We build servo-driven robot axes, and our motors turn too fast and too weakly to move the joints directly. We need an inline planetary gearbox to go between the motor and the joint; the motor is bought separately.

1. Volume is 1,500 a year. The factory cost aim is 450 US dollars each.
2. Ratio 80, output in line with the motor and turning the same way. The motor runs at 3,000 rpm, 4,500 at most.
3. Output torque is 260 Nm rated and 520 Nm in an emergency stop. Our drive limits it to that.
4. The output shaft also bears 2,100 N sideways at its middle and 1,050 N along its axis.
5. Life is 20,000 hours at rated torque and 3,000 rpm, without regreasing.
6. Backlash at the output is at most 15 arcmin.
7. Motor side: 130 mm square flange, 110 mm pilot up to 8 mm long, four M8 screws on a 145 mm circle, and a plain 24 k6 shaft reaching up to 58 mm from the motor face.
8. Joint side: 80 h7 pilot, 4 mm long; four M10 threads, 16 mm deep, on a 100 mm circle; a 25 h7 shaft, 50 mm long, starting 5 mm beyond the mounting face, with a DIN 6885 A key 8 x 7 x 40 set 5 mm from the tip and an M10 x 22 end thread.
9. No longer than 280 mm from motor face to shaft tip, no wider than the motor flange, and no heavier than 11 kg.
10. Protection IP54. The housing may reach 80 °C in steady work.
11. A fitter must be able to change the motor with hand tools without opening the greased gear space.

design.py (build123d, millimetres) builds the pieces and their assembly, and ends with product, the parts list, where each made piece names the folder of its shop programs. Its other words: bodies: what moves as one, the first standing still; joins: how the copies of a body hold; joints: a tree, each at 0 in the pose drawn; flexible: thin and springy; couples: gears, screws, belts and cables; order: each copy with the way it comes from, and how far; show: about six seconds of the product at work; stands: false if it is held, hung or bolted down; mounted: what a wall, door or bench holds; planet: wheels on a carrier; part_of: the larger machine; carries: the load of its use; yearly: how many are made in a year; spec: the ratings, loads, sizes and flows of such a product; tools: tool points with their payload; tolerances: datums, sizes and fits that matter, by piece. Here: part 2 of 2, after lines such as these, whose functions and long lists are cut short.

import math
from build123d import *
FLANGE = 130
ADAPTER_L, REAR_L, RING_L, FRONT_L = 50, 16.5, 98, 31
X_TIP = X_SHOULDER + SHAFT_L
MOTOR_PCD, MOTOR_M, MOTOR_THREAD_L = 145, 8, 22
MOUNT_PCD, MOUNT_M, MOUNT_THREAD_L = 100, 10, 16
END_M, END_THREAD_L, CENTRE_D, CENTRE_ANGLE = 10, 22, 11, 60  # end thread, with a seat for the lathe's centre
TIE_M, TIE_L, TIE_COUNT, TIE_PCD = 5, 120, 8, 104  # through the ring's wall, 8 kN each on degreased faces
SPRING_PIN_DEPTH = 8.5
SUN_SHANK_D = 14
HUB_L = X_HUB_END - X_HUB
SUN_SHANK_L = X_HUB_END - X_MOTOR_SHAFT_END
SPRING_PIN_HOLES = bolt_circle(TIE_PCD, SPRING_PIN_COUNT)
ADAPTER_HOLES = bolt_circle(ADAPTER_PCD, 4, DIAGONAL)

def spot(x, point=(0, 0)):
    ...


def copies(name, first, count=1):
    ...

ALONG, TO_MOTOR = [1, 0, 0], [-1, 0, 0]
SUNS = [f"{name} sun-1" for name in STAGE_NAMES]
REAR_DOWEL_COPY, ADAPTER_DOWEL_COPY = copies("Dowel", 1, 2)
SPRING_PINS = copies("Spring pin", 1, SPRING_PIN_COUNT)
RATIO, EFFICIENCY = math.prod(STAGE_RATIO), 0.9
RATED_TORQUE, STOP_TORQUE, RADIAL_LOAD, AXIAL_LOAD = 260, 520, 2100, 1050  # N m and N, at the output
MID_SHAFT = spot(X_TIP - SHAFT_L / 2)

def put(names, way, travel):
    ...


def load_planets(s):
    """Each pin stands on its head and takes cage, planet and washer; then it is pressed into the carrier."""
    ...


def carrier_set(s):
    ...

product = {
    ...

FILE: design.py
    "order": [
        {"put": ["Front housing-1"]},
        put("Bearing cup-1", TO_MOTOR, 25),
        put("Bearing cup-2", ALONG, 35),
        put("Spigot O-ring-2", TO_MOTOR, 20),
        {"group": "output", "steps": [{"put": ["Output shaft-1"]}, *load_planets(2), put("Bearing cone-1", ALONG, 110)]},
        put("@output", TO_MOTOR, 110),
        put("Bearing cone-2", ALONG, 85),
        put("Bearing shim-1", ALONG, 70),
        put("Shaft circlip-2", ALONG, 70),
        put("Shaft seal-1", ALONG, 70),
        {"group": "ring", "steps": [{"put": ["Ring gear-1"]}, put(REAR_DOWEL_COPY, TO_MOTOR, 20), put(SPRING_PINS, ALONG, 20)]},
        put("@ring", TO_MOTOR, 75),
        carrier_set(1),
        put("@middle carrier", TO_MOTOR, 85),
        carrier_set(0),
        put("@input carrier", TO_MOTOR, 55),
        {"group": "rear", "steps": [
            {"put": ["Rear housing-1"]},
            put("Seat O-ring-1", TO_MOTOR, 25),
            put("Bore circlip-2", ALONG, 20),
            put(["Bearing outer ring-1", "Bearing inner ring-1"], TO_MOTOR, 30),
            put("Bore circlip-1", TO_MOTOR, 20),
            {"group": "hub", "steps": [{"put": ["Input hub-1"]}, put(SUNS[0], ALONG, 25), put("Clamp screw-1", [0, -1, 0], 45)]},
            put("@hub", TO_MOTOR, 60),
            put("Shaft circlip-1", ALONG, 40),
            put("Spigot O-ring-1", ALONG, 30),
            put("Float shim-1", ALONG, 30),  # grease holds shim and plate in their recess
            put("Thrust plate-1", ALONG, 30),
        ]},
        put("@rear", TO_MOTOR, 45),
        put(copies("Tie screw", 1, TIE_COUNT), TO_MOTOR, 135),
        {"group": "adapter", "steps": [{"put": ["Motor adapter-1"]}, put(ADAPTER_DOWEL_COPY, ALONG, 20)]},
        put("@adapter", TO_MOTOR, 50),
        put(copies("Adapter screw", 1, len(ADAPTER_HOLES)), TO_MOTOR, 70),
        put("Key-1", [0, 0, -1], 15),
        put("Access plug-1", [0, -1, 0], 20),
    ],
    "tolerances": {
        **{name: {"features": [{"at": [*point, z], "size": "H12"} for point in SPRING_PIN_HOLES]}
           for name, z in (("Ring gear", RING_L - SPRING_PIN_DEPTH / 2), ("Front housing", SPRING_PIN_DEPTH / 2))},
        "Input hub": {"features": [{"at": [SUN_SHANK_D / 2, 0, HUB_L - SUN_SHANK_L / 2], "size": "H7"}]},
    },
    "show": [{"move": {"input": 360 * RATIO}, "seconds": 6, "steady": True}],
    # Sold without a motor: it has no drive, brake, encoder, board or cable of its own.
    "stands": False,
    "mounted": ["Front housing-1"],
    "part_of": "servo-driven robot axis",
    "tools": [{"on": "Output shaft-1", "at": MID_SHAFT, "payload_kg": round(RADIAL_LOAD / 9.81)}],
    "carries": [{"on": ["Output shaft-1"], "newtons": RADIAL_LOAD}],
    "spec": {
        "size": [X_TIP, FLANGE, FLANGE],
        "grams": 9500,
        "ip": 54,
        "mates": [["Front housing-1", f"PCD {MOUNT_PCD}"], ["Motor adapter-1", f"PCD {MOTOR_PCD}"], ["Output shaft-1", f"M{END_M}"]],
        "loads": [
            {"on": "Output shaft-1", "newtons": RADIAL_LOAD, "way": [0, 0, -1], "at": MID_SHAFT},
            {"on": "Output shaft-1", "newtons": AXIAL_LOAD, "way": TO_MOTOR, "at": spot(X_TIP)},
            {"joint": "output", "newton_metres": STOP_TORQUE},
        ],
        # "rated" is the torque that the user's drive is limited to, since a motor of this frame can give more
        "work": [{"drive": "input", "by": "motor", "out": "output", "travel": 360 / RATIO, "newtons": 1000 * RATED_TORQUE,
                  "rated": round(1000 * RATED_TORQUE / RATIO / EFFICIENCY)}],
    },
}
